We need a folding four-rotor cargo drone for our field resupply teams. They drive as far as the road goes, then fly medicine, tools and radios the last few kilometres. Think 150 aircraft a year. The everyday flight is 3 kg for half an hour at 10 kg take-off, so ready to fly with its battery it may weigh 7 kg. Now and then they'll hang 5 kg on it. That has to work too, for 23 minutes at 12 kg, which is the most it will ever weigh.

It rides in the back of an estate car with the propellers on, so packed it must fit in 1,300 x 600 x 600 mm. One person opens it and packs it by hand, no tools, and the battery changes the same way. It must stand safely on its own feet while they do that. In the air it has to work from a pad 1.8 m square. It'll see rain and dust, so IP54.

Loads hang below on slings that end in a steel ring of up to 10 mm stock. The pilot must be able to drop the load in flight within a second, but a dead supply must never drop it. Control has to reach 5 km. It should see obstacles ahead and the ground below, and keep flying if one flight controller goes silent. I also want a clear way to make the motors safe while people are working around it.

**Design reasoning**

**Lift, energy and the pad**

Ten kilograms is 98 N, or 24.5 N per rotor. Propeller diameter decides the endurance. A 29 inch disc has 0.425 m², so the ideal hover power is 24.5^1.5 / √(2 × 1.225 × 0.425) = 119 W each, 475 W in all. With losses in propeller, motor and controller I allow 900 W. A 12-cell pack of 44.4 V and 13 Ah holds 577 Wh; half an hour takes 450 Wh, or 78% of it. At 12 kg the power rises by 1.2^1.5 to 1,180 W, and the same 450 Wh lasts 23 minutes. Twenty-two inch propellers would make a smaller aircraft, but need 900 × 29/22 = 1,190 W and come down after 23 minutes with the everyday load. So 29 inch it is.

Direct-drive outrunners of 100 rpm/V suit them: 3,300 rpm takes 33 V, which a pack sagging to 40 V still gives. I estimate 0.9 N m per motor in a 10 kg hover and 1.1 at 12 kg, against 1.2 rated. I size the structure for 64 N per rotor. That asks 0.9 × 64/24.5 = 2.35 N m against a peak of 2.4, so there is little to spare, and the windings' voltage drop comes on top of the 33 V. With estimates this close, 64 N isn't shown yet.

**Four arms that pack past each other**

Arms that drop straight down would save width, but the rear hinges are 368 mm above the ground and an arm with its pod is about 440 long. They have to fold sideways along the body, the front pair 120° backward and the rear pair 90° forward. Then they cross. I put the rear arms 48 mm lower, which leaves 18 mm between the 30 mm tubes.

The front motors stand on their arms and the rear ones hang below. On each side the rotor centres are 722 mm apart and the discs 736 across, so in one plane the blades would meet. This way the hubs are 198 mm apart in height. Longer arms would also part the discs, but they lengthen the package and raise the moment at every hinge.

**The fold joint**

Peak thrust at 390 mm puts 64 × 0.39 = 25 N m on the hinge's parting face. The hinge axis is upright, so lift doesn't try to fold the arm; it tries to open the face. A 5 mm hardened stainless pin stands on one side and an M5 swing bolt with a knob on the other. About the face's edge, 18 mm from the centre, they share 1,390 N. The bolt takes 24/54 of it, about 620 N, or 560 after the weight of pod and motor. Fingers give roughly 700 N, to be tested. An over-centre latch would be quicker, but its clamp force depends on adjustment. The knob's spigot stands 2.5 mm deep in a counterbore, so even a slack knob can't let the bolt swing out, and a ball detent keeps it from unwinding.

Disc springs load the pin with 1,600 N, so that it takes about 7 N at the pod to move an arm and a folded arm stays put. Blocks and knuckles are milled from 7075-T6. The tube is carbon, 30 x 27, bonded and screwed into its knuckle. Where it leaves the collar it sees 64 × 342 / 912 = 24 MPa. Stiffness sets its wall: I estimate a first bending mode of 58 Hz, against 55 turns a second at top speed.

**Body and sheet**

Each hinge block is screwed between two decks 41 mm apart. They turn the 25 N m into a couple of about 580 N, or 145 N per M3 screw and 24 MPa on the edge of a hole in 2 mm sheet. Cleats tie the decks to 1.5 mm side panels, so a box carries the moment. Routed sheet suits 150 a year, since every deck is a flat outline with holes.

The sheets are carbon/epoxy, with plies at 0, 90 and 45°. Phenolic laminate routes more cleanly and doesn't conduct, but I estimate that the side panels and upper deck would reach its lasting 50 MPa at about 25 N per rotor, which is an ordinary hover. At 64 N they see 50 × 64 / 25 = 128 MPa, and I count on some 300 from carbon. It costs about 85 g. Carbon conducts, so its cut edges are sealed with epoxy, the power leads cross it in grommets and the aerials stand outside it.

The canopy is moulded in ASA, because it needs screw wells, a smooth weather face and a wall that radio passes through. The smaller covers, tees and battery case are PA12 printed from powder; their shapes change too much to tool at this volume. The back panel and hook cheeks are bent 5052 sheet.

**Pods and motors**

A milled saddle and clamp grip the tube's end, and the clamp is also the heat path for the 40 A speed controller. Motor bases and bells are turned so that the bearing and magnet seats are true, then milled open for air. Two sealed 6901 bearings carry a 12 mm shaft. A screwed retainer clamps their inner rings, because the upright and hanging motors load the shaft in opposite directions.

**Standing, loading and dropping**

The skids are 500 mm apart and 530 long, and bear from y = −207 to 327. I estimate that the centre of mass stays between −85 and 179 with any arms folded and the battery in or out. Skids of 322 mm would reach only 18 mm past it at the front. That holds 1.0 N m, and pushing a front arm open takes 2.4. A slope of 10° shifts the centre of mass, about 370 mm up, by another 65 mm. In a 2 g landing at 12 kg each skid takes 118 N. If that comes on the skids' ends alone, the 20 x 18 tube sees 118 × 246 / 270 = 108 MPa beside its tee; the printed tee is to be tested. At the leg socket's mouth, 143 mm inboard, the 25 x 23 carbon strut sees 118 × 143 / 435 = 39 MPa in a level landing. On the skids' ends, 267 mm from the strut, the lever across it grows to √(143² + (267 × cos 30°)²) = 272 mm, and the stress to 118 × 272 / 435 = 74 MPa.

The battery slides in from the front on acetal rails to a blind-mating socket, and a quarter-turn cam locks it. A hinged door with a loose plug is simpler, but leaves a live connector to be handled in the rain.

The hook's jaw is held by a link 9° past centre, resting on a stop. Fifty newtons on the jaw put about 50 N in the link at a 3.5 mm lever, so the servo needs 0.17 N m plus friction to open it and has 1 N m rated. Its 92° takes 0.3 s at 300° a second. An electromagnet or a spring bolt would need power or a return spring to stay shut.

**Wiring**

Four motors at 2.4 N m and 3,300 rpm take 3,300 W at the shafts, 83 A at 40 V and about 100 A with losses. Cells (130 A), fuse (125 A) and plug (120 A) cover that. The arms' leads run inside the tubes and cross each fold on its pin's side, with slack in the body. A signal hub passes pulses from either of two flight controllers, and passes none to the motors until the arming switch in the tail has been closed for ten seconds and the pilot then gives the start by radio. Without that wait, whoever closes the switch would have a hand between the rear discs as the motors come live. The hub also stops the motors once the radio has been silent for five seconds while the pulses are at idle and the rangefinder reads less than half a metre. A radar looks through the canopy's nose and a laser rangefinder through the floor.

**Assembly and service**

The main deck comes first, with blocks, posts, tail deck, battery socket and power board. Then come one side panel, the floor with its hook, the other side panel, the back panel, legs, the upper deck with its avionics, the arms, covers, propellers and battery. Four screws lift the canopy off the avionics; an arm comes away with one pin, its lock knob and its plugs.

**Check against the brief**

- Mass, 7 kg: missed. The pieces add up to about 8.1 kg without cables. Cables bring that to an estimated 8.4.
- 3 kg for half an hour at 10 kg: missed. It takes off at 11.4 kg and flies about 25 minutes.
- 5 kg for 23 minutes at 12 kg: missed, at 13.4 kg and about 19 minutes. Each motor then needs 0.9 × 1.34 = 1.21 N m, over its rated 1.2, so the load must shrink or the motor grow.
- Frame strength: to be tested at 64 N per rotor, where the carbon sheet sees an estimated 128 MPa of some 300.
- Packed size: met, about 1,150 x 532 x 519 mm with propellers on.
- Pad: met, 1,634 x 1,455 mm over the discs.
- Folding and battery change by hand: met, but the 700 N from a finger-tight knob is to be tested. Each knob takes five turns, and the blades must first be set by hand, the front ones in line with their arms and the rear ones 12° off.
- Standing while folded: met by calculation, on slopes of up to 10°. The margin at the front is then 122 − 65 = 57 mm. That is with the battery out, at about 5.7 kg, and holds 5.7 × 9.81 × 0.057 = 3.2 N m; pushing a front arm open takes 7 × cos 36° × 0.416 = 2.4 N m. At the rear 83 mm hold 4.6 N m, and a rear arm takes 2.5. The battery change isn't covered: the two foam buffers ask 40 N, or 14 N m at the knob's height of 361 mm, and the plug and the last millimetre of push, which frees the knob to turn, add to it. What the feet hold as the battery goes in must be worked out, and the buffers softened if it falls short.
- Ring and release: met on size, with an 11 mm throat, and on time by calculation. The load holds the jaw shut without power.
- IP54: to be tested. The canopy gasket is weakest at its front corners, where two screw heads lie under the rim.
- 5 km, obstacle sensing and controller change-over: to be tested. The hub itself is not doubled.
- Making the motors safe: met once they have stopped, by the arming switch with the battery plug behind it. The switch lies between the rear discs, so turning motors must be stopped by radio first; if the radio is silent, the hub stops them after landing. Whoever closes the switch has ten seconds to step clear, and the motors still wait for the pilot's start.
- Arm resonance: to be tested, since 3 Hz is a thin margin. The two blades also shake the arm twice a turn, which meets 58 Hz at 29 turns a second. That is 64 × (29/55)² = 18 N per rotor, near the 21 N of an unloaded hover. The vibration there must be worked out, and the tube's stiffness changed if it is too strong.

**To be done next**

All four points hold up the release.

1. The carbon frame, tested to 64 N per rotor.
2. The tees, tested in a landing on the skids' ends.
3. The buyer's answer: losing over a kilogram has no cheap cure, and the model has none, so will 1.6 kg for half an hour, and 3.6 kg for 23 minutes, do?
4. Thrust of 64 N, measured on a 40 V supply, and the sums for arm vibration and the battery change.

design.py (build123d, millimetres) builds the pieces and their assembly, and ends with product, the parts list, where each made piece names the folder of its shop programs. Its other words: bodies: what moves as one, the first standing still; joins: how the copies of a body hold; joints: a tree, each at 0 in the pose drawn; stops: copies that meet at the end of a range; loops: pins that close a linkage; followers: pushed along until they touch; cables: drawn only; order: each copy with the way it comes from, and how far; show: about six seconds of the product at work; bends: pressed aside as the other moves; carries: the load of its use; yearly: how many are made in a year; spec: the ratings, loads, sizes and flows of such a product; drives: what moves each axis; tools: tool points with their payload; balances: it walks, flies, swims or balances. Part 1 of 4:

FILE: design.py
"""Folding cargo quadcopter of the 10 kg class. x is to the aircraft's left, y aft, z up."""

import functools
import math

from build123d import *


# ---------------------------------------------------------------- sizes
# Metric screws: pitch, clearance hole, tap drill; pilot holes of thread-forming screws
PITCH = {2: 0.4, 2.5: 0.45, 3: 0.5, 4: 0.7, 5: 0.8}
CLEAR = {2: 2.4, 2.5: 2.9, 3: 3.4, 4: 4.5}
CORE = {2: 1.6, 2.5: 2.05, 3: 2.5, 4: 3.3, 5: 4.2}
PILOT = {2.2: 1.7, 2.9: 2.3}
RUN_OUT = 3  # pitches of drilled hole under a blind thread
DOWEL_HOLE = 2.98  # reamed, for pressed 3 m6 pins
LEAD_IN, CUTTER_CORNER = 0.4, 3.1
SIDES = (1, -1)

# Body
HALF_WIDTH, PANEL_T, DECK_T, WALL = 75, 1.5, 2, 1.6
INSIDE = HALF_WIDTH - PANEL_T
FLOOR_Z, MAIN_Z, POST_LENGTH = 268, 391, 41  # undersides of floor and main deck
MAIN_TOP = MAIN_Z + DECK_T
UPPER_Z, TAIL_Z = MAIN_TOP + POST_LENGTH, MAIN_Z - POST_LENGTH - DECK_T
UPPER_TOP, FLOOR_TOP = UPPER_Z + DECK_T, FLOOR_Z + DECK_T
NOSE_Y, LIP_Y, BAY_FRONT, BAY_BACK, TAIL_Y = -141, -145, -113, 171, 267
BACK_TILT, BACK_T, BACK_BEND, BACK_HEIGHT, BACK_FLANGE = 9, 1.2, 1.5, 124, (15, 35)  # its sheet is stiff enough to be tumbled
GRILLE_HALF, GRILLE_T, GRILLE_SLOTS, GRILLE_PITCH, GRILLE_SLOT = 47, 2, 7, 7, (4, 23)
FILTER, VENT_FILTER, VENT_Y, CORNER_SEAL = (52, 3, 28), (124, 50, 3), 38, (14, 6, POST_LENGTH)  # foam behind the slots and the front hinges
GRILLE_SCREWS = [(s * 31, -135) for s in SIDES]
TAIL_COVER_Z, TAIL_COVER_BACK, TAIL_COVER_GAP = 339, 263, 0.4

# Frame fittings
POST_D, POST_THREAD, CROSS_D, CROSS_THREAD = 6, 9, 7, 10
CANOPY_POSTS = [(s * x, y) for x, y in ((44, -88), (60, 118)) for s in SIDES]
TAIL_POSTS = [(s * 25, 246) for s in SIDES]
CLEAT, CLEAT_LENGTH, CLEAT_SIDE, CLEAT_DECK = 8, 35, 13.5, 5
CLEAT_X = INSIDE - CLEAT / 2
CLEAT_Y = (-85, 19)
# Cleats tie every deck to the side panels, so that each arm's moment is carried by a box: y, deck face, above or below it
CLEATS = {"main": [*[(y, MAIN_TOP, 1) for y in CLEAT_Y], (165, MAIN_Z, -1)], "upper": [(y, UPPER_Z, -1) for y in CLEAT_Y],
          "tail": [(160, TAIL_Z + DECK_T, 1)], "floor": [(149.5, FLOOR_TOP, 1)]}
WEB_X, WEB_Y, WEB_T, WEB_PILLAR, TAIL_TIE = 59, (152, 214), 2.5, 7.5, (46, 65)  # the tail's webs, and the tail deck's ties through the back panel
RAIL_W, RAIL_H, RAIL_LENGTH, RAIL_Y, RAIL_FLOOR, RAIL_SIDE, RAIL_RAMP = 10, 8, 148, -38, (-54, 0, 54), (-42, 42), 30
RAIL_X = INSIDE - RAIL_W / 2
GROMMET_HOLE, GROMMET_BORE, FLOOR_GROMMET_BORE = 20, 13, 4.8  # the bare hole passes an XT60 plug or an M5 ring lug
BATTERY_GROMMET, BAY_GROMMET, TAIL_GROMMET, FLOOR_GROMMET = (0, 140), (-25, 140), (40, 203), (-45, 72)
MAIN_GROMMETS = [BATTERY_GROMMET, BAY_GROMMET, *[(s * TAIL_GROMMET[0], TAIL_GROMMET[1]) for s in SIDES]]

# Canopy: roof line (y, z) from nose to tail, with a chamfer along each stretch
ROOF = [(-112, 439), (-110, 468), (-90, 484), (48, 518), (143, 519), (208, 502), (264, 410), (264.3, 400)]
ROOF_HALF, ROOF_DROP, NOSE_DROP, CANOPY_EDGE, CANOPY_WALL, DRAFT = 47, 21, 27, 3, 1.7, 1.5
RIM_Z, SKIRT_Z, SKIRT_Y, GASKET_W = 439, 400.5, (133, 156), 6
DRIP_LIP = (66, 1.5, 2.5)  # under the nose: width, thickness, drop
WELL_D, WELL_FLOOR, WELL_WALL, WELL_DRAFT, GASKET_T, TAIL_SEAL_T = 7, 3, 1.2, 0.6, 4.5, 11
RIM_GAP, SKIRT_SLOPE = RIM_Z - UPPER_TOP, (SKIRT_Y[1] - SKIRT_Y[0]) / (RIM_Z - SKIRT_Z)

# Arms: middle of the hinge's parting face, heading from the cross axis, fold
FRONT_ROOT, FRONT_HEADING, FRONT_FOLD = (68, -133), -36, 120
REAR_ROOT, REAR_HEADING, REAR_FOLD = (74, 249), 16, 90
ARM_REACH, TUBE_D, TUBE_HOLE = 390, 30, 3.2
TUBE_WALL = 1.5  # keeps the arm's first bending mode, about 58 Hz, above the rotor's top speed of 55 turns a second
BLOCK_LENGTH, BLOCK_HALF, BLOCK_TOP = 22, 17, 18
CABLE_BORE, CABLE_MOUTH, BLOCK_POCKET, BLOCK_CORE = 22, 1.5, (15, 16), 14  # the cable way with its rounded mouths; lightening under the decks
BLOCK_FOOT = POST_LENGTH - BLOCK_TOP
BLOCK_SCREWS, BLOCK_THREAD = [(u, s * 13) for u in (-5, -17) for s in SIDES], 7.5
PIVOT, PIN_D, EAR_R, EAR_HALF, HEEL = 24, 5, 6, 9, 6
CHIN = (3, PIVOT - EAR_R)  # lugs and ear leave the parting face square to it, for the cutter
BUSH_D, BUSH_LENGTH, BUSH_FLANGE, END_PLAY = 7, 8, 1, 0.1
EAR_FACE = EAR_HALF + BUSH_FLANGE
# Disc springs draw the pin's shoulder onto the ear, and the ear onto the far lug: 1600 N give 2.5 to 3 N m, which keeps a folded arm folded
PIN_SHOULDER, PIN_HEAD, PIN_FLATS, PIN_THREAD, DISC_SPRINGS = 8, (10, 5), 8, 9, (12, 5.2, 1.9)
PIN_SLOT = (PIN_FLATS + 0.1, 2)  # in the near lug: it holds the flats of the pin's head, so that the arm can't turn the pin in its nut
# The lock is an M5 swing bolt in the knuckle's fork. Its knob stands in a counterbore, so the bolt can't swing out until the knob is nearly five turns back.
# Fingers give it about 700 N, and peak thrust asks 560
LOCK, LOCK_LUG, LOCK_END, LOCK_HALF = -30, 15.5, -36, 9
EYE, EYE_AT, EYE_PLAY, BOLT_LENGTH, BOLT_THREAD, LOCK_PIN_HOLE = (12, 6), -7, 0.2, 30, 22, 4.98
FORK_SLOT, FORK_SEAT, KNOB_TURNS = 5.3, (10, 2.5), 5
LOCK_KNOB, KNOB_GAP, KNOB_RIM, KNOB_FLUTES, KNOB_FLUTE, KNOB_WELL = (20, 14), 0.2, 3, 6, (6, 1.5), (13, 5)
PLUNGER, PLUNGER_BALL, PLUNGER_STROKE, PLUNGER_HOLE = (4, 9), 3, 0.9, 4.05  # ball detents of the arm locks and the battery latch
CLICKS, CLICK_CIRCLE, CLICK_HOLE = 12, 16, (2.2, 1)  # under the knob
SEAL_BORE, SEAL_CORD, SEAL_SEAT, SEAL_GROOVE = 26, 1.5, 26.4, (2.1, 1.15)  # O-ring, stretched into a groove of the parting face
FLANGE_T, COLLAR_D, COLLAR_END, SOCKET_D, SOCKET_DEPTH, COLLAR_SCREW = 10, 34, 48, 30.1, 45, 38
LINER_D, LINER_BORE, LINER_LENGTH, LINER_RING = 26.9, 25, 40, (21, 11)  # takes the collar screws inside the tube
LINER_FLANGE, LINER_NOTCH = (29.8, 1), 2  # stops on the tube's end; its notch lies in line with a thread
SOCKET_FLOOR = COLLAR_END - SOCKET_DEPTH
TUBE_START = SOCKET_FLOOR + LINER_FLANGE[1]

# Pods, about the motor's axis: x along the arm, z toward the motor
POD_START, POD_END, POD_SEAT, POD_TOP, POD_GAP = -32, 30, -4, 24, 0.3
SADDLE_SIDE = [(22, POD_GAP), (22, 6), (17, 8.5), (17, 18), (20, 21), (20, POD_TOP)]
CLAMP_SIDE = [(22, 0), (22, -3), (18, -5), (14, -12), (5, -18)]
POD_ROOF, POD_ROOM, POD_FLOOR, POD_FLOOR_HALF, POD_FILLET = 20, 15.6, -11.5, 12.5, 4.2
POD_WAY = (TUBE_D - 2 * TUBE_WALL, 2)  # the cables' way through the shoulder at the end of the saddle's seat
CLAMP_ROOM = (14.8, -6)  # where the wall of the clamp's room turns toward its floor; it leaves 1 mm to the scallops
POD_BANDS, POD_GROOVE = (-21, 16), (5, 0.7)
POD_SCREWS, POD_SCALLOP, POD_PIN = [(x, s * 19) for x in POD_BANDS for s in SIDES], 6.4, -27
POD_FLUTE, POD_SHOULDER, HEAD_ROOM, RETAINER_ROOM, CAP_THREAD = 5, 0.8, 7.5, (18, 2.8), 6.5
CAP_LENGTH, CAP_EAR, CAP_SCREWS, CAP_LENS = 20, 11, [(s * 19.5, 3.1) for s in SIDES], (8, 22)
CAP_SIDE = [(5, -18), (14, -12), (17, -5), (17, 16), (20, 20), (20, POD_TOP)]
LIGHT_BOARD, LIGHT_SCREWS, LIGHT_SCREW_HOLE, LIGHT_BOSS, LIGHT_Z = (22, 27, 1), [(0, 10), (0, -10)], 2.7, 6, 4.5
LIGHT_PORT, CAP_DRAIN, CAP_DRAIN_AT = (7, 4.5), (0.8, 6), 14
ESC, ESC_X, ESC_PAD = (40, 22, 18), 17, 1
PHASE_D, PHASE_X, PHASE_PITCH, PHASE_NOTCH = 3.4, 35, 3.6, (13, 8)  # the motor's three leads come down through a grommet in the cap
# A foam plug shuts the tube against the weather; it is tight on the power pair, the signal lead and the light's pair
TUBE_PLUG, POWER_WAY, SIGNAL_WAY, LIGHT_WAY = (28.5, 3), (4, -4), (0, 2), (LIGHT_PORT[0], LIGHT_Z + LIGHT_PORT[1])
TUBE_LENGTH = ARM_REACH + POD_SEAT - TUBE_START
SPACER_H = 10  # between the rear pods and their motors

# Motors, from the mounting face
MOTOR_D, MOUNT_CIRCLE, FOOT_D, FOOT_H, WEB_Z = 94, 35, 43, 6, 3.5
SHAFT_D, SHAFT_WELL, BEARING_D, BEARING_H, TOWER_D, TOWER_H = 12, (8, 7), 24, 6, 27, 17  # sealed 6901 bearings
STATOR_BORE, STATOR_D, STATOR_H, SLOTS, CARRIER_WALL = 62, 85, 9, 36, 1.5
VENT_R, VENT_D, VENTS = 25.5, 6.5, 12
RING_Z, RING_TOP, RING_WALL, MAGNET_T, POLES = 5, 21, 1.5, 2.4, 42
BELL_Z, BELL_RIM, BELL_TOP, BELL_HUB, SPOKES, SPOKE_W, WINDOW_R = 17.8, 22.5, 23.5, 37, 6, 6, (20.5, 44)
SPOKE_TOP = 20.3
# A screwed retainer clamps both inner rings and the spacer between them against the bell, so that thrust either way meets solid metal
HEAD_D, HEAD_H, SHAFT_END, SHAFT_THREAD, RETAINER, RETAINER_SINK, BEARING_SPACER = 15, 2, 1.5, 8.5, (15.5, 2, 1), 9, (15, 12.1)
ADAPTER_D, ADAPTER_FLANGE, ADAPTER_H, ADAPTER_CIRCLE, ADAPTER_FLUTE, ADAPTER_THREAD = 30, (35, 3), 18.5, 28, 10, 8

# Propellers, 29 x 9.5 inch, with the usual hub: four M3 on a 23 circle round a 10 pilot
HUB_D, HUB_H, HUB_CIRCLE, HUB_PILOT, PLATE_T = 35, 8, 23, 10, 2
# radius, leading edge, trailing edge, their heights, thickness
BLADE = [(8, 14, -14, 0, 0, 7), (30, 16, -16, 1, -3, 7), (55, 22, -26, 3, -10, 6.5), (82, 26, -37, 4.5, -17, 6), (110, 28, -42, 5, -19, 5.5),
         (150, 28, -39, 4.5, -14, 5), (195, 26, -34, 3.5, -10, 4.2), (240, 24, -29, 2.5, -7.5, 3.5), (285, 21, -23, 1, -6, 2.8),
         (320, 18, -19, 0, -5.5, 2.2), (345, 14, -16, -1, -5, 1.8), (360, 5, -14, -2.5, -5, 1.4), (368, -7, -13, -4.2, -5, 0.8)]
ROTOR_ANGLES = (43, 140, 119, 53)  # front left, front right, rear left, rear right
CLOCKWISE = (True, False, False, True)

# Landing gear
# The feet stand beyond the centre of mass whichever arms are folded, with the battery or without, even as an arm is pushed open on a slope of 10 degrees
TRACK, SKID_Y, SKID_Z, SKID_D, SKID_LENGTH, SPLAY = 500, 60, 16, 20, 530, 30
STRUT_D, STRUT_FOOT, STRUT_LENGTH, LEG_WALL = 25, 13, 305, 1
STRUT_PIN, TEE_PIN, LEG_PIN = (4, 30), 31, -12  # a spring pin at each end of the strut keeps the skid in line
LEG_BORE, LEG_BARREL, LEG_CAP, LEG_RIB, LEG_PINCH, SLIT, SLIT_ROOT = 32, 29, 3, (23, 14), (18.5, -23), 1.5, 9
LEG_PLATE, LEG_PLATE_Z, LEG_BOLTS = (3, 50, 36), 295, [(s * 20, t * 12) for s in SIDES for t in SIDES]
TEE_SLEEVE, TEE_SOCKET, TEE_PINCH, TEE_LUG = (28, 42), (30.5, 47), (17, 17), 11
SKID_CAP_D, SKID_CAP_LENGTH, SKID_CAP_END, SKID_CAP_NECK = 32, 30, 6, (25, 6)
SKID_CAP_ROUND, SKID_CAP_RING, SKID_CAP_DIMPLE = 4, (29, 7), (12, 2)

# Battery
PACK_HALF, PACK_Y, PACK_SEAM, PACK_TOP, PACK_CORNER = 73, (-115, 35), 330, 388, 6
PACK_Z = FLOOR_TOP + RAIL_H
PACK_SCREWS, PACK_BOSS, PACK_SPIGOT = [(s * 67, y) for s in SIDES for y in (-108, 28)], 9.6, 5.5
PACK_RAMP, SEAM_SEAL, SEAM_GAP = (7, 4), 3, 2  # lead-in under its rear edge; square foam gasket, squeezed to the gap
CELLS, CELLS_Y, CELLS_PAD = (122, 122, 102), -41, 6
LATCH, LATCH_D, LATCH_SHAFT, LATCH_FLATS, LATCH_BOSS = (-14, 361), 30, 8, 6, 4
CAM_REACH, CAM_W, CAM_T, CAM_GAP, PACK_PLAY = 33, 12, 2, 0.6, 0.7
CAM_HUB, CAM_CLICK = 20, 0.6  # a ball drops into a vee of the hub, shut and open; about 170 N mm turn it out
CAM_Y = PACK_Y[0] + LATCH_BOSS + CAM_GAP
KEEPER_SLOT, KEEPER_H = (30, 3.8), 4  # the cam bears on the slot's front edge
KEEPER_AT = (LATCH[0] + 7, CAM_Y + KEEPER_SLOT[1] / 2)
LATCH_ROOM, LATCH_ROOM_DEPTH, LATCH_WALL, LATCH_DRAIN, VENT_HOLE = ((-25.5, 343), (24.5, PACK_TOP - WALL)), 9, 1.2, ((-2.5, 344), 4), 10  # walled off from the cells
LAMP, LAMP_SIZE, LAMP_LEADS = (17, 375), (16, 9), 20.5
PLUG_Z, PLUG_NOSE, PLUG_LENGTH, PLUG_FLANGE, PLUG_SCREW = 360, (30, 12), 18, (56, 16), 23
PLUG_LEAD_IN, PLUG_FLOAT = 2, 1  # the shells have more play than the bay, so only the floating contacts meet
BUFFER, BUFFER_AT, BUFFER_GAP, PACK_PUSH = (18, 18, 6), (28, 378), 4.2, 1  # foam presses the pack onto its cam; it is pushed home to turn the knob
BRACKET_Y, BRACKET_T, BRACKET_SCREWS = PACK_Y[1] + BUFFER_GAP, 3, [(s * 33, 51) for s in SIDES]

# Hook, from the middle of the floor's underside (y, z); four M4 on a 50 square
HOOK_BOLTS = [(s * 25, t * 25) for s in SIDES for t in SIDES]
CHEEK_T, CHEEK_BEND, CHEEK_FLANGE, SERVO_FACE, SWITCH_FACE, CLINCH_HOLE = 2, 2, 31, -10, 5, 5.4
CRANK_AT, CRANK_R, PAST_CENTRE, HORN_W, HOOK_TRAVEL = (-8, -20), 13, 9, 6, -92
JAW_AT, JAW_T, JAW_REACH, JAW_W, JAW_TAIL, JAW_TAIL_ANGLE, AXLE_D, AXLE_COLLAR = (13, -45), 4, 22, 8, 13, 60, 5, 8
JAW_DROP, THROAT = 8.5, 11  # the jaw is cranked, and shuts freely on a ring of 10 mm stock
JAW_TOP = JAW_AT[1] - JAW_DROP + JAW_W / 2
CHEEK_SIDE = [(-31, 0), (34, 0), (34, -46), (21, -61), (THROAT / 2, -61), (THROAT / 2, JAW_TOP + THROAT), (-THROAT / 2, JAW_TOP + THROAT), (-THROAT / 2, -61), (-20, -61), (-31, -38)]
LINK_T, LINK_W, LINK_PIN, LINK_EYE, HOOK_POST, SPACER_D, STOP_LENGTH = 2, 7, 3, 3.1, (-15, -54), 5, 6
SERVO, SERVO_AT, SERVO_HOLES = (40, 20, 38), (2, -20), (48, 10)  # standard servo case
SWITCH, SWITCH_Y, SWITCH_HOLES, SWITCH_STROKE, SWITCH_SLOT = (6.5, 12.8, 5.8), 28.5, 6.5, 0.7, (4, 2.2)

# Electronics
BOARD_T, BOARD_CORNER, STANDOFF_H = 1.6, 3, 10
POWER_BOARD, POWER_Y, POWER_HOLES = (100, 116), 20, [(s * 45, t * 53) for s in SIDES for t in SIDES]
FEED_X, FEED_Y, INLET_X, INLET_Y, INLET_HOLE, POWER_PORT = 27, 49, 8, 50, 5.3, (0, 18)  # pins of the four motor sockets; the battery's two M5 terminals; socket of the hub's lead
HUB_BOARD, HUB_Y, HUB_HOLES = (92, 54), 96, [(s * 41, t * 22) for s in SIDES for t in SIDES]
HUB_ROW, HUB_PORTS = 20, {"hook": -29, "rangefinder": -17, "radar": -6, "receiver": 5, "radio": 17.5, "arming": 29}  # sockets along the hub's rear edge
ARM_PORTS, ARM_SLOT_X, ARM_SLOT = [(s * 40, y) for y in (-7, 7) for s in SIDES], 56, (12, 30)
TRAY, TRAY_Y, DAMPER_H, DAMPER_NECK = (104, 78, 1.5), 5, 10, 6
DAMPERS = [(s * 46, t * 33) for s in SIDES for t in SIDES]
CONTROLLER, CONTROLLER_X = (36, 58, 17), 20
RADAR, RADAR_Y, RADAR_SCREW = (50, 12, 25), -96, 18
RADIO, RADIO_Y, RADIO_SCREW = (50, 36, 16), 214, 19
AERIAL, AERIAL_STUD, UPPER_AERIAL, LOWER_AERIAL = (9, 40), (6, 7), (38, 224), (-30, 152)  # one under the plastic canopy, one under the floor
RANGER, RANGER_Y, RANGER_SCREW, RANGER_WINDOW = (44, 18, 20), 128, 18, (26, 12)
MAST_Y, MAST_H, MAST_SCREW, ANTENNA = 178, 78, 12, (48, 15)


# ---------------------------------------------------------------- places worked out from the sizes
def polar(radius, angle, centre=(0, 0)):
    return (centre[0] + radius * math.cos(math.radians(angle)), centre[1] + radius * math.sin(math.radians(angle)))


def ring(circle, count=4, start=45):
    return [polar(circle / 2, start + k * 360 / count) for k in range(count)]


def both_sides(half):
    """A closed outline from its half at +x."""
    return [*half, *[(-x, y) for x, y in reversed(half)]]


def facing(point, way):
    return Location(Plane(point, z_dir=way))


def spot(place, x=0, y=0, z=0):
    return (place * Pos(x, y, z)).position


OVER, ALONG_X = Rot(180, 0, 0), Location(Plane.YZ)
ARM_NAMES = ("front left", "front right", "rear left", "rear right")
HEADINGS = (FRONT_HEADING, 180 - FRONT_HEADING, REAR_HEADING, 180 - REAR_HEADING)
ROOTS = [(s * x, y, z) for (x, y), z in ((FRONT_ROOT, MAIN_TOP + BLOCK_FOOT), (REAR_ROOT, MAIN_Z - BLOCK_FOOT)) for s in SIDES]
ARMS = [Pos(*root) * Rot(0, 0, heading) for root, heading in zip(ROOTS, HEADINGS)]
FOLD_WAY = (1, -1, -1, 1)  # 1 folds anticlockwise, seen from above
HINGES = [arm if way > 0 else arm * OVER for arm, way in zip(ARMS, FOLD_WAY)]
PODS = [arm * Pos(ARM_REACH, 0, 0) * (Pos() if k < 2 else OVER) for k, arm in enumerate(ARMS)]
MOTORS = [pod * Pos(0, 0, POD_TOP + (SPACER_H if k > 1 else 0)) for k, pod in enumerate(PODS)]
ROTORS = [motor * Rot(0, 0, (ROTOR_ANGLES[k] - HEADINGS[k]) * (1 if k < 2 else -1)) for k, motor in enumerate(MOTORS)]
EYE_FLOOR = EYE_AT - EYE[0] / 2 - 0.5
SWING_STOP = (EYE_FLOOR - EYE_AT, LOCK - LOCK_END)  # the swung bolt lies on the edge of its slot's floor
SWING = round(math.degrees(math.atan2(SWING_STOP[1], SWING_STOP[0]) - math.asin(2.5 / math.hypot(*SWING_STOP))), 1)
LOCK_FACE, LOCK_CLICK = (Pos(FLANGE_T, LOCK + off, 0) * ALONG_X for off in (0, CLICK_CIRCLE / 2))
HUB_Z = BELL_TOP + ADAPTER_H
SKIDS = [Rot(0, 0, turn) * Pos(TRACK / 2, s * SKID_Y, SKID_Z) * Rot(0, -SPLAY, 0) for s, turn in zip(SIDES, (0, 180))]
LEG_TOPS = [skid * Pos(0, 0, STRUT_FOOT + STRUT_LENGTH) for skid in SKIDS]
LEG_FACE = LEG_TOPS[0].inverse() * Pos(HALF_WIDTH, SKID_Y, LEG_PLATE_Z)  # the side panel, as the leg socket sees it
BACK_PANEL = Pos(0, BAY_BACK, FLOOR_Z) * Rot(90 - BACK_TILT, 0, 0)
CAM_BALL, LATCH_BACK = (CAM_HUB + PLUNGER_BALL) / 2 - CAM_CLICK, PACK_Y[0] + WALL + LATCH_ROOM_DEPTH + LATCH_WALL
LATCH_CLICK = Pos(LATCH[0], CAM_Y + CAM_T / 2, LATCH[1] - CAM_HUB / 2 - KNOB_GAP)
HOOK = Pos(0, 0, FLOOR_Z) * ALONG_X
TAIL_PIN = polar(JAW_TAIL, JAW_TAIL_ANGLE, JAW_AT)
CRANK_ANGLE = math.degrees(math.atan2(TAIL_PIN[1] - CRANK_AT[1], TAIL_PIN[0] - CRANK_AT[0])) + PAST_CENTRE
CRANK_PIN = polar(CRANK_R, CRANK_ANGLE, CRANK_AT)
LINK_LENGTH = math.dist(CRANK_PIN, TAIL_PIN)
LINK_ANGLE = math.degrees(math.atan2(TAIL_PIN[1] - CRANK_PIN[1], TAIL_PIN[0] - CRANK_PIN[0]))
CRANK_STOP = polar((HORN_W + SPACER_D) / 2, CRANK_ANGLE + 90, polar(CRANK_R - 5, CRANK_ANGLE, CRANK_AT))
SERVO_SCREWS = [(SERVO_AT[0] + s * SERVO_HOLES[0] / 2, SERVO_AT[1] + t * SERVO_HOLES[1] / 2) for s in SIDES for t in SIDES]
SWITCH_SCREWS = [(SWITCH_Y + 1, TAIL_PIN[1] + s * SWITCH_HOLES / 2) for s in SIDES]


def on_hinge(k, u, v):
    return tuple(spot(HINGES[k], u, v))[:2]


FRONT_BLOCK_HOLES, REAR_BLOCK_HOLES = ([on_hinge(k, *p) for k in pair for p in BLOCK_SCREWS] for pair in ((0, 1), (2, 3)))
ALL_CLEATS = sum(CLEATS.values(), [])
CLEAT_HOLES = {deck: [(s * CLEAT_X, y + t * CLEAT_DECK) for y, _, _ in cleats for s in SIDES for t in SIDES] for deck, cleats in CLEATS.items()}
WEB_HOLES = [(s * WEB_X, y) for y in WEB_Y for s in SIDES]
RAIL_HOLES = [(s * RAIL_X, RAIL_Y + y) for s in SIDES for y in RAIL_FLOOR]
PANEL_HOLES = [(y + t * CLEAT_SIDE, z + way * CLEAT / 2) for y, z, way in ALL_CLEATS for t in SIDES] + [(RAIL_Y + y, FLOOR_TOP + RAIL_H / 2) for y in RAIL_SIDE]
BACK_HOLES = [p for p in PANEL_HOLES if p[0] > SKIRT_Y[1]]
CROSS_POSTS = [(SKID_Y + y, LEG_PLATE_Z + z) for y, z in LEG_BOLTS]
POWER_POSTS, HUB_POSTS = [(x, POWER_Y + y) for x, y in POWER_HOLES], [(x, HUB_Y + y) for x, y in HUB_HOLES]
RADAR_HOLES, RADIO_HOLES, RANGER_HOLES, MAST_HOLES = ([(s * x, y) for s in SIDES] for x, y in (
    (RADAR_SCREW, RADAR_Y), (RADIO_SCREW, RADIO_Y), (RANGER_SCREW, RANGER_Y), (MAST_SCREW, MAST_Y)))

UP, DOWN = (Align.CENTER, Align.CENTER, Align.MIN), (Align.CENTER, Align.CENTER, Align.MAX)


# ---------------------------------------------------------------- features
def outline(points, radius=0, mode=Mode.ADD):
    """A polygon in the open sketch, with its corners rounded."""
    area = sum(a[0] * b[1] - a[1] * b[0] for a, b in zip(points, [*points[1:], points[0]]))
    face = Face(Wire.make_polygon(points if area > 0 else points[::-1]))
    add(face.fillet_2d(radius, face.vertices()) if radius else face, mode=mode)


def holes(points, d):
    """Round holes in the open sketch."""
    with Locations(*points):
        Circle(d / 2, mode=Mode.SUBTRACT)


def bores(places, d, depth):
    """Flat-bottomed holes that go down from each place."""
    with Locations(*places):
        Cylinder(d / 2, depth, align=DOWN, mode=Mode.SUBTRACT)


def tapped(places, size, depth):
    """Blind threads, with the drilled run-out under them."""
    bores(places, size, depth)
    bores(places, CORE[size], depth + RUN_OUT * PITCH[size])


def lead_in(places, d):
    with Locations(*places):
        Cone(d / 2, d / 2 + LEAD_IN, LEAD_IN, align=DOWN, mode=Mode.SUBTRACT)


def round_mouth(place):
    """Rounds the cable way's edge, where it goes down from place."""
    with BuildSketch(Plane.XZ) as edge:
        Rectangle(CABLE_BORE / 2 + CABLE_MOUTH, CABLE_MOUTH, align=(Align.MIN, Align.MAX))
        with Locations((CABLE_BORE / 2 + CABLE_MOUTH, -CABLE_MOUTH)):
            Circle(CABLE_MOUTH, mode=Mode.SUBTRACT)
    revolve(place * edge.sketch, Axis.Z.located(place), mode=Mode.SUBTRACT)


def lathe_section(profile):
    """The half section (radius, z) of a round piece, to revolve about z."""
    with BuildSketch(Plane.XZ) as section:
        outline(profile)
    return section.sketch


def make_round(profile):
    with BuildPart() as piece:
        revolve(lathe_section(profile), Axis.Z)
    return piece.part


def make_sleeve(outside, inside, length):
    return make_round([(inside / 2, 0), (outside / 2, 0), (outside / 2, length), (inside / 2, length)])


# ---------------------------------------------------------------- canopy and covers
@functools.cache
def canopy_form(inset):
    """The canopy's faceted body, less inset all round and running on below its rim."""
    with BuildPart() as form:
        with BuildSketch(Plane.XZ):
            outline(both_sides([(HALF_WIDTH - inset - (z - RIM_Z) * math.tan(math.radians(DRAFT)), z) for z in (MAIN_Z, MAIN_Z + 200)]))
        extrude(amount=300, both=True)
        for k, (a, b) in enumerate(zip(ROOF, ROOF[1:])):
            out = Vector(0, a[1] - b[1], b[0] - a[0]).normalized()
            slope = (ROOF_DROP if k else NOSE_DROP) / (HALF_WIDTH - ROOF_HALF)
            for s in (0, *SIDES):
                normal = (out + Vector(s * slope, 0, 0)).normalized()
                split(bisect_by=Plane(Vector(s * ROOF_HALF, *a) - normal * inset, z_dir=normal), keep=Keep.BOTTOM)
    return form.part


def under_rim():
    """All that lies below the canopy's rim and its tail skirt."""
    with BuildPart() as below:
        with BuildSketch(Plane.YZ):
            outline([(-200, RIM_Z), (SKIRT_Y[0], RIM_Z), (SKIRT_Y[1], SKIRT_Z), (350, SKIRT_Z), (350, 300), (-200, 300)])
        extrude(amount=150, both=True)
    return below.part


def rim_section(z, inset):
    """The canopy's outline at height z, laid on z = 0."""
    return Pos(0, 0, -z) * section(canopy_form(inset), Plane.XY.offset(z), mode=Mode.PRIVATE).face()


def wells(d, z):
    """A drafted pillar over each of the canopy's posts, from z up."""
    return Part() + [Pos(x, y, z) * Cone(d / 2, d / 2 + 100 * math.tan(math.radians(WELL_DRAFT)), 100, align=UP) for x, y in CANOPY_POSTS]


def make_canopy():
    skin, room = (fillet(canopy_form(inset).edges().filter_by(lambda e: e.center().Z > MAIN_Z + 1), CANOPY_EDGE - inset) for inset in (0, CANOPY_WALL))
    below = under_rim()
    bosses, bores_of_wells = wells(WELL_D + 2 * WELL_WALL, UPPER_TOP) & canopy_form(CANOPY_WALL / 2), wells(WELL_D, UPPER_TOP + WELL_FLOOR)
    with BuildPart() as canopy:
        add(skin)
        add(below, mode=Mode.SUBTRACT)
        add(room, mode=Mode.SUBTRACT)
        add(bosses)
        with BuildSketch(Plane.YZ):
            (nose, rim), (width, thickness, drop) = ROOF[0], DRIP_LIP
            outline([(nose, rim - drop), (nose, rim), (nose + 1, rim), (nose + 1, rim + drop), (nose - thickness, rim), (nose - thickness, rim - drop)])
        extrude(amount=width / 2, both=True)
        add(bores_of_wells, mode=Mode.SUBTRACT)
        bores([(x, y, UPPER_TOP + WELL_FLOOR) for x, y in CANOPY_POSTS], CLEAR[3], WELL_FLOOR)
    return canopy.part


def make_rim_seal(z, thickness, start, end, heads=()):
    """Closed-cell foam under a stretch of the canopy's rim, squeezed by a third, and notched round screw heads"""
    outer, inner = rim_section(z, 0), rim_section(z, GASKET_W)
    with BuildPart() as seal:
        with BuildSketch():
            add(outer)
            add(inner, mode=Mode.SUBTRACT)
            with Locations((0, (start + end) / 2)):
                Rectangle(2 * HALF_WIDTH + 4, end - start, mode=Mode.INTERSECT)
            if heads:
                holes(heads, 6)
        extrude(amount=thickness)
    return seal.part


def step_y(z, gap=RIM_GAP):
    """The line that runs gap ahead of the slanted step in the canopy's rim."""
    return SKIRT_Y[0] + (RIM_Z - z) * SKIRT_SLOPE - gap * math.hypot(1, SKIRT_SLOPE)


STEP_TOP, STEP_FOOT = step_y(UPPER_TOP), step_y(MAIN_TOP, RIM_GAP - GASKET_T)


def make_canopy_gasket():
    return make_rim_seal(RIM_Z, GASKET_T, NOSE_Y, STEP_TOP, CLEAT_HOLES["upper"])


def make_tail_seal():
    return make_rim_seal(SKIRT_Z, TAIL_SEAL_T, STEP_FOOT, TAIL_Y)


def make_step_seal():
    """Joins the two along the side panel's slanted edge; flat, as the side panel"""
    top, skirt, face = UPPER_TOP + GASKET_T, MAIN_TOP + TAIL_SEAL_T, RIM_GAP - GASKET_T
    with BuildPart() as seal:
        with BuildSketch():
            outline([(STEP_TOP, UPPER_TOP), (step_y(MAIN_TOP), MAIN_TOP), (STEP_FOOT, MAIN_TOP), (STEP_FOOT, skirt), (step_y(skirt, face), skirt),
                     (step_y(top, face), top), (STEP_TOP, top)])
        extrude(amount=GASKET_W)
    return seal.part


def make_grille():
    with BuildPart() as grille:
        with BuildSketch():
            outline(both_sides([(GRILLE_HALF + 2.5, NOSE_Y), (GRILLE_HALF, NOSE_Y + GRILLE_T)]))
            for x, y in GRILLE_SCREWS:
                with Locations((x, y - 1)):
                    RectangleRounded(7, 9, 2)
        extrude(amount=POST_LENGTH)
        with BuildSketch(Plane.XZ.offset(-NOSE_Y)):
            with Locations((0, POST_LENGTH / 2)), GridLocations(GRILLE_PITCH, 1, GRILLE_SLOTS, 1):
                RectangleRounded(*GRILLE_SLOT, 1)
            with Locations(*[(s * GRILLE_HALF, BLOCK_FOOT) for s in SIDES]):
                Rectangle(18.8, 2 * LOCK_HALF + 0.8)  # room for the hinge blocks' lock lugs
        extrude(amount=-GRILLE_T, mode=Mode.SUBTRACT)
        bores([(x, y, POST_LENGTH) for x, y in GRILLE_SCREWS], PILOT[2.9], POST_LENGTH)
    return grille.part


def make_tail_cover():
    plan, screws = both_sides([(INSIDE, BAY_BACK), (INSIDE, 246), (62, TAIL_COVER_BACK)]), TAIL_POSTS + WEB_HOLES[2:]
    with BuildPart() as cover:
        with BuildSketch(Plane.XY.offset(TAIL_COVER_Z)) as base:
            outline(plan)
        extrude(amount=MAIN_Z - TAIL_COVER_Z - 0.3)
        chamfer(cover.edges().group_by(Axis.Z)[0], 1)
        with BuildSketch(Plane.XY.offset(TAIL_COVER_Z + WALL)):
            add(Pos(0, 0, -TAIL_COVER_Z) * base.sketch)
            offset(amount=-WALL, kind=Kind.INTERSECTION)
        extrude(amount=60, mode=Mode.SUBTRACT)
        split(bisect_by=Plane(BACK_PANEL).offset(-0.3), keep=Keep.BOTTOM)
        with BuildSketch(Plane.XY.offset(TAIL_Z - 2.2)):  # corners open for the hinge blocks
            with Locations(*[(s * 68, 249) for s in SIDES]):
                Rectangle(42, 58)
        extrude(amount=60, mode=Mode.SUBTRACT)
        # the back wall thickens to close up to each block and to the tail deck
        corner_x, corner_y = on_hinge(2, -BLOCK_LENGTH, -BLOCK_HALF)
        inner, sill = corner_y + 2 * TAIL_COVER_GAP, TAIL_COVER_Z + 1
        for x, width, top in ((corner_x - TAIL_COVER_GAP - 2, 4, MAIN_Z - 0.3), (corner_x + 4, 16, TAIL_Z - 2.2)):
            with Locations(*[(s * x, (inner + TAIL_COVER_BACK) / 2, sill) for s in SIDES]):
                Box(width, TAIL_COVER_BACK - inner, top - sill, align=UP)
        with Locations(*[(x, y, TAIL_COVER_Z) for x, y in screws]):
            Cylinder(WELL_D / 2 + WALL, TAIL_Z - TAIL_COVER_Z, align=UP)
        bores([(x, y, TAIL_Z - WELL_FLOOR) for x, y in screws], WELL_D, 10)
        bores([(x, y, TAIL_Z) for x, y in screws], CLEAR[3], WELL_FLOOR)
        bores([facing((0, TAIL_COVER_BACK, ROOTS[2][2]), (0, 1, 0))], 10.3, WALL)  # arming switch
    return cover.part


def make_back_panel():
    half, bend = HALF_WIDTH + BACK_T, BACK_BEND + BACK_T
    with BuildPart() as panel:
        with BuildSketch(Plane.XZ):
            with Locations((0, 50)):
                RectangleRounded(2 * half, 100, bend)
                RectangleRounded(2 * HALF_WIDTH, 100 - 2 * BACK_T, BACK_BEND, mode=Mode.SUBTRACT)
        extrude(amount=-BACK_HEIGHT)
        with BuildSketch(Plane.YZ):
            outline([(0, 0), (BACK_HEIGHT, 0), (BACK_HEIGHT, BACK_FLANGE[1]), (0, BACK_FLANGE[0])])
            holes(back_flange_holes(), CLEAR[3])
        extrude(amount=half, both=True, mode=Mode.INTERSECT)
        extrude(back_openings(), amount=BACK_T, mode=Mode.SUBTRACT)
    return panel.part


def back_flange_holes():
    return [tuple(spot(BACK_PANEL.inverse(), 0, y, z))[1:] for y, z in BACK_HOLES]


def back_openings():
    """Vents where the cooling air leaves, and notches under the tail cover for the ties and webs"""
    with BuildSketch() as openings:
        with Locations((0, VENT_Y)), GridLocations(12, 1, 10, 1):
            SlotOverall(44, 5, rotation=90)
        with Locations(*[(s * sum(TAIL_TIE) / 2, BACK_HEIGHT) for s in SIDES]):
            RectangleRounded(TAIL_TIE[1] - TAIL_TIE[0] + 2, 2 * (BACK_HEIGHT + FLOOR_Z - TAIL_Z), 1)
    return openings.sketch


# ---------------------------------------------------------------- frame
def nose_edge(y):
    return [(52, y), on_hinge(0, -0.5, -BLOCK_HALF), on_hinge(0, -0.5, BLOCK_HALF), (INSIDE, BAY_FRONT - 3)]


def tail_corner():
    return [on_hinge(2, -0.5, BLOCK_HALF), on_hinge(2, -0.5, -BLOCK_HALF)]


def make_main_deck():
    ledge = [(INSIDE, 189), (HALF_WIDTH + 0.5, 193), (HALF_WIDTH + 0.5, 230)]  # backs the tail seal under the canopy's skirt
    with BuildPart() as deck:
        with BuildSketch():
            outline(both_sides([*nose_edge(LIP_Y), *ledge, *tail_corner(), (60, TAIL_Y)]), 1.6)
            holes(FRONT_BLOCK_HOLES + REAR_BLOCK_HOLES + CANOPY_POSTS + TAIL_POSTS + POWER_POSTS, CLEAR[3])
            holes(CLEAT_HOLES["main"] + GRILLE_SCREWS + WEB_HOLES + BRACKET_SCREWS + RADIO_HOLES + MAST_HOLES, CLEAR[3])
            holes(MAIN_GROMMETS, GROMMET_HOLE)
            holes([UPPER_AERIAL], AERIAL_STUD[0] + 0.5)
            holes([on_hinge(k, 0, PIVOT) for k in (2, 3)], DISC_SPRINGS[0] + 1)  # room for the rear hinge pins' springs and nuts
            with Locations(KEEPER_AT):  # takes the battery's latch cam
                RectangleRounded(*KEEPER_SLOT, 1.6, mode=Mode.SUBTRACT)
        extrude(amount=DECK_T)
    return deck.part


def make_upper_deck():
    with BuildPart() as deck:
        with BuildSketch():
            outline(both_sides([*nose_edge(NOSE_Y - 1), (INSIDE, STEP_TOP)]), 1.6)
            holes(FRONT_BLOCK_HOLES + CANOPY_POSTS + CLEAT_HOLES["upper"] + GRILLE_SCREWS + RADAR_HOLES + HUB_POSTS, CLEAR[3])
            holes([(x, TRAY_Y + y) for x, y in DAMPERS], DAMPER_NECK)
            for y, size in ((-54, (60, 22)), (15, (72, 98)), (HUB_Y + 2, (64, 46))):  # cable ways
                with Locations((0, y)):
                    RectangleRounded(*size, 10, mode=Mode.SUBTRACT)
            with Locations(*[(s * ARM_SLOT_X, HUB_Y) for s in SIDES]):
                RectangleRounded(*ARM_SLOT, 4, mode=Mode.SUBTRACT)
        extrude(amount=DECK_T)
    return deck.part


def make_tail_deck():
    """Joins the rear hinge blocks, and ties them forward to the side panels"""
    (inner, outer), covered, y = TAIL_TIE, INSIDE - WALL - 0.6, CLEATS["tail"][0][0]
    front, back = y - CLEAT_LENGTH / 2, y + CLEAT_LENGTH / 2
    tie = [(inner - 10, 225), (inner, 215), (inner, front), (INSIDE, front), (INSIDE, back), (outer, back), (outer, 193), (covered, 199), (covered, 226)]
    with BuildPart() as deck:
        with BuildSketch():
            outline(both_sides([*tie, *tail_corner(), (45, 259), (11, 259), (11, 240)]), 1.6)
            holes(REAR_BLOCK_HOLES + TAIL_POSTS + WEB_HOLES + CLEAT_HOLES["tail"], CLEAR[3])
        extrude(amount=DECK_T)
    return deck.part


def make_tail_web():
    """Stands between main deck and tail deck, takes a rear rotor's lift forward to the cleats, and walls the hinge off from the radio's room"""
    block_x, block_y = on_hinge(2, -BLOCK_LENGTH - TAIL_COVER_GAP - WALL / 2, BLOCK_HALF - 3)
    wings = [(block_x - WEB_X, block_y), (INSIDE - 1.5 * WALL - TAIL_COVER_GAP - WEB_X, WEB_Y[1])]
    with BuildPart() as web:
        with BuildSketch():
            with Locations((0, sum(WEB_Y) / 2)):
                Rectangle(WEB_T, WEB_Y[1] - WEB_Y[0])
            with Locations(*[(0, y) for y in WEB_Y]):
                Circle(WEB_PILLAR / 2)
            for tip in wings:
                SlotArc(Edge.make_line((0, WEB_Y[1]), tip), WALL)
            holes([(0, y) for y in WEB_Y], PILOT[2.9])
        extrude(amount=POST_LENGTH)
    return web.part


def make_floor():
    with BuildPart() as floor:
        with BuildSketch():
            outline(both_sides([(INSIDE, BAY_FRONT), (INSIDE, BAY_BACK - 2)]), 1.6)
            holes(RAIL_HOLES + CLEAT_HOLES["floor"] + RANGER_HOLES, CLEAR[3])
            holes(HOOK_BOLTS, CLEAR[4])
            holes([FLOOR_GROMMET], GROMMET_HOLE)
            holes([LOWER_AERIAL], AERIAL_STUD[0] + 0.5)
            with Locations((0, RANGER_Y)):
                RectangleRounded(*RANGER_WINDOW, 4, mode=Mode.SUBTRACT)
        extrude(amount=DECK_T)
    return floor.part


def make_side_panel():
    """Flat: its x is the aircraft's y, its y the height."""
    back = lambda z: BAY_BACK - 3 + (z - FLOOR_Z) * math.tan(math.radians(BACK_TILT))
    notch = BAY_FRONT + 7.5
    with BuildPart() as panel:
        with BuildSketch():
            outline([(BAY_FRONT, FLOOR_Z), (back(FLOOR_Z), FLOOR_Z), (back(MAIN_TOP), MAIN_TOP), (step_y(MAIN_TOP), MAIN_TOP), (STEP_TOP, UPPER_TOP),
                     (notch, UPPER_TOP), (notch, MAIN_TOP), (BAY_FRONT, MAIN_TOP)], 1.6)
            holes(PANEL_HOLES, CLEAR[3])
            holes(CROSS_POSTS, CLEAR[4])
        extrude(amount=PANEL_T)
    return panel.part


def make_tapped_post(d, length, size, depth):
    with BuildPart() as post:
        Cylinder(d / 2, length, align=UP)
        tapped([Pos(0, 0, length), OVER], size, depth)
    return post.part


def make_post():
    return make_tapped_post(POST_D, POST_LENGTH, 3, POST_THREAD)


def make_cross_post():
    """Carries the landing load from one leg socket to the other"""
    return make_tapped_post(CROSS_D, 2 * INSIDE, 4, CROSS_THREAD)


def make_tapped_bar(width, length, height, upright, across):
    with BuildPart() as bar:
        Box(width, length, height)
        bores([(0, y, height / 2) for y in upright], 3, height)
        bores([facing((width / 2, y, 0), (1, 0, 0)) for y in across], 3, width)
    return bar.part


def make_cleat():
    return make_tapped_bar(CLEAT, CLEAT_LENGTH, CLEAT, (CLEAT_DECK, -CLEAT_DECK), (CLEAT_SIDE, -CLEAT_SIDE))


def make_battery_rail():
    """Its front end is a ramp that lifts the battery on."""
    with BuildPart() as rail:
        add(make_tapped_bar(RAIL_W, RAIL_LENGTH, RAIL_H, RAIL_FLOOR, RAIL_SIDE))
        split(bisect_by=Plane(Pos(0, -RAIL_LENGTH / 2, -RAIL_H / 2) * Rot(RAIL_RAMP, 0, 0)), keep=Keep.BOTTOM)
    return rail.part


def make_latch_keeper():
    """Closes the main deck's slot over the latch cam"""
    with BuildPart() as keeper:
        with BuildSketch():
            RectangleRounded(KEEPER_SLOT[0] + 7, KEEPER_SLOT[1] + 7, 3)
        extrude(amount=KEEPER_H)
        with BuildSketch():
            RectangleRounded(KEEPER_SLOT[0] + 1, KEEPER_SLOT[1] + 1, 1)
        extrude(amount=KEEPER_H - WALL, mode=Mode.SUBTRACT)
    return keeper.part


# ---------------------------------------------------------------- arm folds: x along the arm, the pin at +y
def block_pocket():
    with BuildSketch() as pocket:
        with Locations((-BLOCK_LENGTH / 2, 0)):
            RectangleRounded(*BLOCK_POCKET, POD_FILLET)
    return pocket.sketch


def pin_slot():
    with BuildSketch() as slot:
        with Locations((0, BLOCK_HALF - 1)):
            RectangleRounded(PIN_SLOT[0], 3 * EAR_R, CUTTER_CORNER, align=(Align.CENTER, Align.MIN))
    return slot.sketch


def lock_slot(width, end):
    """Seen along the arm: a slot that is open at the lock lug's tip, with its round end about y = end."""
    with BuildSketch(Plane.YZ) as slot:
        SlotCenterPoint((LOCK_END, 0), (end, 0), width)
    return slot.sketch


def eye_slot():
    return lock_slot(EYE[1] + EYE_PLAY, LOCK + EYE[0] / 2 - 0.5)


def make_hinge_block():
    with BuildPart() as block:
        with BuildSketch(Plane.XY.offset(-BLOCK_FOOT)):
            with Locations((-BLOCK_LENGTH / 2, 0)):
                Rectangle(BLOCK_LENGTH, 2 * BLOCK_HALF)
        extrude(amount=POST_LENGTH)
        for low, high in ((EAR_FACE + 2 * END_PLAY, BLOCK_TOP), (-BLOCK_TOP, -EAR_FACE)):
            extrude(Pos(0, 0, low) * lug_plan(), amount=high - low)
        with BuildSketch():
            outline([(0, -BLOCK_HALF), (0, LOCK_END), (-LOCK_LUG, LOCK_END), (-BLOCK_LENGTH, -BLOCK_HALF)])
        extrude(amount=LOCK_HALF, both=True)
        for s in SIDES:
            extrude(Pos(0, 0, s * BLOCK_CORE) * block_pocket(), amount=s * BLOCK_FOOT, mode=Mode.SUBTRACT)
        bores([ALONG_X], CABLE_BORE, BLOCK_LENGTH)
        round_mouth(ALONG_X)
        round_mouth(facing((-BLOCK_LENGTH, 0, 0), (-1, 0, 0)))
        with BuildSketch(Plane.YZ):
            Circle(SEAL_SEAT / 2 + SEAL_GROOVE[0])
            Circle(SEAL_SEAT / 2, mode=Mode.SUBTRACT)
        extrude(amount=-SEAL_GROOVE[1], mode=Mode.SUBTRACT)
        extrude(eye_slot(), amount=EYE_FLOOR, mode=Mode.SUBTRACT)
        bores([(EYE_AT, LOCK, LOCK_HALF)], LOCK_PIN_HOLE, 2 * LOCK_HALF)
        bores([(0, PIVOT, BLOCK_TOP)], PIN_D, 2 * BLOCK_TOP)
        bores([(0, PIVOT, BLOCK_TOP)], PIN_SHOULDER, BLOCK_TOP)
        extrude(Pos(0, 0, BLOCK_TOP) * pin_slot(), amount=-PIN_SLOT[1], mode=Mode.SUBTRACT)
        tapped([Pos(u, v, BLOCK_TOP) for u, v in BLOCK_SCREWS] + [Pos(u, v, -BLOCK_FOOT) * OVER for u, v in BLOCK_SCREWS], 3, BLOCK_THREAD)
    return block.part


def tangent(point, radius, side):
    """Where a line from point touches the circle of that radius round the hinge pin."""
    u, v = point[0], point[1] - PIVOT
    return polar(radius, math.degrees(math.atan2(v, u) + side * math.acos(radius / math.hypot(u, v))), (0, PIVOT))


def lug_plan():
    root = (-BLOCK_LENGTH, BLOCK_HALF)
    with BuildSketch() as plan:
        outline([root, (0, BLOCK_HALF), (0, CHIN[1]), CHIN, tangent(CHIN, EAR_R, 1), (0, PIVOT), tangent(root, EAR_R, -1)])
        with Locations((0, PIVOT)):
            Circle(EAR_R)
    return plan.sketch


def make_hinge_block_a():
    return make_hinge_block()


def make_hinge_block_b():
    block = make_hinge_block()
    with BuildPart() as other_hand:
        add(mirror(block, Plane.XY, mode=Mode.PRIVATE))
    return other_hand.part

def make_knuckle(fold):
    # the heel's flat lands on the block's side at the end of the fold
    heel, toe = (polar(along, 180 - fold, polar(PIVOT - BLOCK_HALF, 270 - fold, (0, PIVOT))) for along in (HEEL, HEEL - 1.5))
    chin, neck = (-CHIN[0], CHIN[1]), (FLANGE_T - 3, BLOCK_HALF)
    with BuildPart() as knuckle:
        with BuildSketch(Plane.YZ):
            RectangleRounded(2 * BLOCK_HALF, 2 * BLOCK_TOP, 3)
        extrude(amount=FLANGE_T)
        with BuildSketch(Plane.YZ):
            Circle(COLLAR_D / 2)
        extrude(amount=COLLAR_END)
        with BuildSketch() as ear:
            outline([(0, BLOCK_HALF - 1), (FLANGE_T, BLOCK_HALF - 1), (FLANGE_T, BLOCK_HALF), neck, tangent(neck, EAR_R, 1), (0, PIVOT), tangent(chin, EAR_R, -1), chin, (0, chin[1])])
            fillet(ear.vertices().sort_by_distance((*neck, 0))[0], CUTTER_CORNER)
            outline([(0, PIVOT), tangent(heel, EAR_R, -1), heel, toe, tangent(toe, EAR_R, 1)])
            with Locations((0, PIVOT)):
                Circle(EAR_R)
            holes([(0, PIVOT)], BUSH_D)
        extrude(amount=EAR_HALF, both=True)
        with BuildSketch(Plane.YZ) as lug:  # the fork, which the lock knob draws against the block
            outline([(-BLOCK_HALF, -LOCK_HALF), (-BLOCK_HALF, LOCK_HALF), (LOCK_END, LOCK_HALF), (LOCK_END, -LOCK_HALF)])
            fillet(lug.vertices().group_by(Axis.X)[0], 3)
        extrude(amount=FLANGE_T)
        extrude(lock_slot(FORK_SLOT, LOCK), amount=FLANGE_T, mode=Mode.SUBTRACT)
        bores([LOCK_FACE], *FORK_SEAT)
        bores([LOCK_CLICK], PLUNGER_HOLE, PLUNGER[1])
        mouth = Pos(COLLAR_END, 0, 0) * ALONG_X
        bores([mouth], SOCKET_D, SOCKET_DEPTH)
        bores([mouth], CABLE_BORE, COLLAR_END)
        lead_in([mouth], SOCKET_D)
        round_mouth(facing((0, 0, 0), (-1, 0, 0)))
        bores(collar_screws(), TUBE_HOLE, 3)
    return knuckle.part


def collar_screws():
    return [Rot(90 * k, 0, 0) * Pos(COLLAR_SCREW, 0, COLLAR_D / 2) for k in range(4)]


def make_front_knuckle():
    return make_knuckle(FRONT_FOLD)


def make_rear_knuckle():
    return make_knuckle(REAR_FOLD)


# The pin, from the face of the near lug; its head stands clear of the slot's floor
PIN_R, SHOULDER_R, SHOULDER_Z, PIN_NECK = PIN_D / 2 - 0.01, PIN_SHOULDER / 2 - 0.015, EAR_FACE - BLOCK_TOP, 0.4 - PIN_SLOT[1]
PIN_TOP, PIN_TIP = PIN_NECK + PIN_HEAD[1], -2 * BLOCK_TOP - 0.5 - PIN_THREAD
HINGE_PIN = [(0, PIN_TOP), (PIN_HEAD[0] / 2 - 0.8, PIN_TOP), (PIN_HEAD[0] / 2, PIN_TOP - 0.8), (PIN_HEAD[0] / 2, PIN_NECK), (SHOULDER_R, PIN_NECK), (SHOULDER_R, SHOULDER_Z),
             (PIN_R, SHOULDER_Z), (PIN_R, PIN_TIP + 0.6), (PIN_R - 0.6, PIN_TIP), (0, PIN_TIP)]
SPIGOT_R, SPIGOT_Z, KNOB_R = FORK_SEAT[0] / 2 - 0.1, -FORK_SEAT[1] - KNOB_GAP, LOCK_KNOB[0] / 2
LOCK_KNOB_SECTION = [(2.5, SPIGOT_Z), (SPIGOT_R - LEAD_IN, SPIGOT_Z), (SPIGOT_R, SPIGOT_Z + LEAD_IN), (SPIGOT_R, 0), (KNOB_R, 0), (KNOB_R, LOCK_KNOB[1] - 1),
                     (KNOB_R - 1, LOCK_KNOB[1]), (KNOB_WELL[0] / 2, LOCK_KNOB[1]), (KNOB_WELL[0] / 2, KNOB_WELL[1]), (2.5, KNOB_WELL[1])]
KNOB_FLUTE_CIRCLE = LOCK_KNOB[0] + KNOB_FLUTE[0] - 2 * KNOB_FLUTE[1]


def make_hinge_pin():
    """Its end is threaded M5, and two flats key its head to the block."""
    with BuildPart() as pin:
        revolve(lathe_section(HINGE_PIN), Axis.Z)
        with Locations(*[(s * PIN_FLATS, 0, PIN_NECK) for s in SIDES]):
            Box(PIN_FLATS, 2 * PIN_HEAD[0], PIN_HEAD[1], align=UP, mode=Mode.SUBTRACT)
    return pin.part


def make_lock_knob():
    """The lock screw's nut. The ball clicks in the holes under it, so that it can't run back even if it has slackened."""
    with BuildPart() as knob:
        revolve(lathe_section(LOCK_KNOB_SECTION), Axis.Z)
        bores([(x, y, LOCK_KNOB[1]) for x, y in ring(KNOB_FLUTE_CIRCLE, KNOB_FLUTES, 0)], KNOB_FLUTE[0], LOCK_KNOB[1] - KNOB_RIM)
        bores(down_at(ring(CLICK_CIRCLE, CLICKS, 0), 0), *CLICK_HOLE)
    return knob.part


def make_arm_tube():
    with BuildPart() as tube:
        with BuildSketch(Plane.YZ.offset(TUBE_START)):
            Circle(TUBE_D / 2)
            Circle(TUBE_D / 2 - TUBE_WALL, mode=Mode.SUBTRACT)
        extrude(amount=TUBE_LENGTH)
        bores(collar_screws(), TUBE_HOLE, 5)
        bores([Pos(ARM_REACH + POD_PIN, 0, -TUBE_D / 2) * OVER], TUBE_HOLE, 5)
    return tube.part


TUBE_LINER = [(LINER_BORE / 2, 0), (LINER_FLANGE[0] / 2, 0), (LINER_FLANGE[0] / 2, LINER_FLANGE[1]), (LINER_D / 2, LINER_FLANGE[1]), (LINER_D / 2, LINER_LENGTH - 0.8),
              (LINER_D / 2 - 0.8, LINER_LENGTH), (LINER_RING[0] / 2 + 0.8, LINER_LENGTH), (LINER_RING[0] / 2, LINER_LENGTH - 0.8), (LINER_RING[0] / 2, LINER_LENGTH - LINER_RING[1] + 2),
              (LINER_BORE / 2, LINER_LENGTH - LINER_RING[1])]


def liner_threads():
    return [Pos(0, 0, COLLAR_SCREW - SOCKET_FLOOR) * Rot(0, 0, 90 * k) * Pos(LINER_D / 2, 0, 0) * ALONG_X for k in range(4)]


def make_tube_liner():
    with BuildPart() as liner:
        revolve(lathe_section(TUBE_LINER), Axis.Z)
        bores(liner_threads(), 3, 5)
        bores([(LINER_FLANGE[0] / 2, 0, LINER_FLANGE[1])], LINER_NOTCH, LINER_FLANGE[1])
    return liner.part


def make_tube_plug():
    with BuildPart() as plug:
        with BuildSketch():
            Circle(TUBE_PLUG[0] / 2)
            holes([(s * POWER_WAY[0], POWER_WAY[1]) for s in SIDES], 3.4)
            holes([SIGNAL_WAY], 2.2)
            holes([LIGHT_WAY], 2.4)
        extrude(amount=TUBE_PLUG[1])
    return plug.part


# ---------------------------------------------------------------- pods
def pod_section(side, hollows):
    """Half a pod's outline, seen along the arm, with the corners at hollows rounded for the cutter."""
    with BuildSketch(Plane.YZ.offset(POD_START)) as shield:
        outline(both_sides(side))
        fillet([v for v in shield.vertices() if any(math.dist((abs(v.X), v.Y), side[k]) < 0.01 for k in hollows)], POD_FILLET)
    return shield.sketch


def saddle_pocket():
    """The room for the speed controller's leads."""
    with BuildSketch() as pocket:
        start = POD_SEAT + POD_SHOULDER  # the tube's end stops on what is left
        outline(both_sides([(POD_ROOM, start), (POD_ROOM, POD_END + 10)]), POD_FILLET)
    return Rot(0, 0, -90) * pocket.sketch


def make_pod_saddle():
    """Its seat bears on the tube's whole crown, so that the clamp keeps the tube round."""
    with BuildPart() as saddle:
        extrude(pod_section(SADDLE_SIDE, (2, 3)), amount=POD_END - POD_START)
        bores([Pos(POD_SEAT, 0, 0) * ALONG_X], TUBE_D, POD_SEAT - POD_START)
        extrude(saddle_pocket(), amount=POD_ROOF, mode=Mode.SUBTRACT)
        bores([Pos(POD_SEAT + POD_WAY[1], 0, 0) * ALONG_X], *POD_WAY)
        bores([(x, y, POD_TOP) for x, y in ring(MOUNT_CIRCLE)], CLEAR[4], POD_TOP)
        bores([(x, y, POD_ROOF) for x, y in ring(MOUNT_CIRCLE)], HEAD_ROOM, POD_ROOF)
        bores([(0, 0, POD_TOP)], *RETAINER_ROOM)  # blind, so that the roof is shut
        bores([(x, y, POD_TOP) for x, y in POD_SCREWS], 3, POD_TOP)
        bores([(x, y, POD_TOP) for x, y in POD_SCREWS], POD_FLUTE, POD_TOP - SADDLE_SIDE[1][1])
        tapped([facing((POD_END, y, z), (1, 0, 0)) for y, z in CAP_SCREWS], 2.5, CAP_THREAD)
    return saddle.part
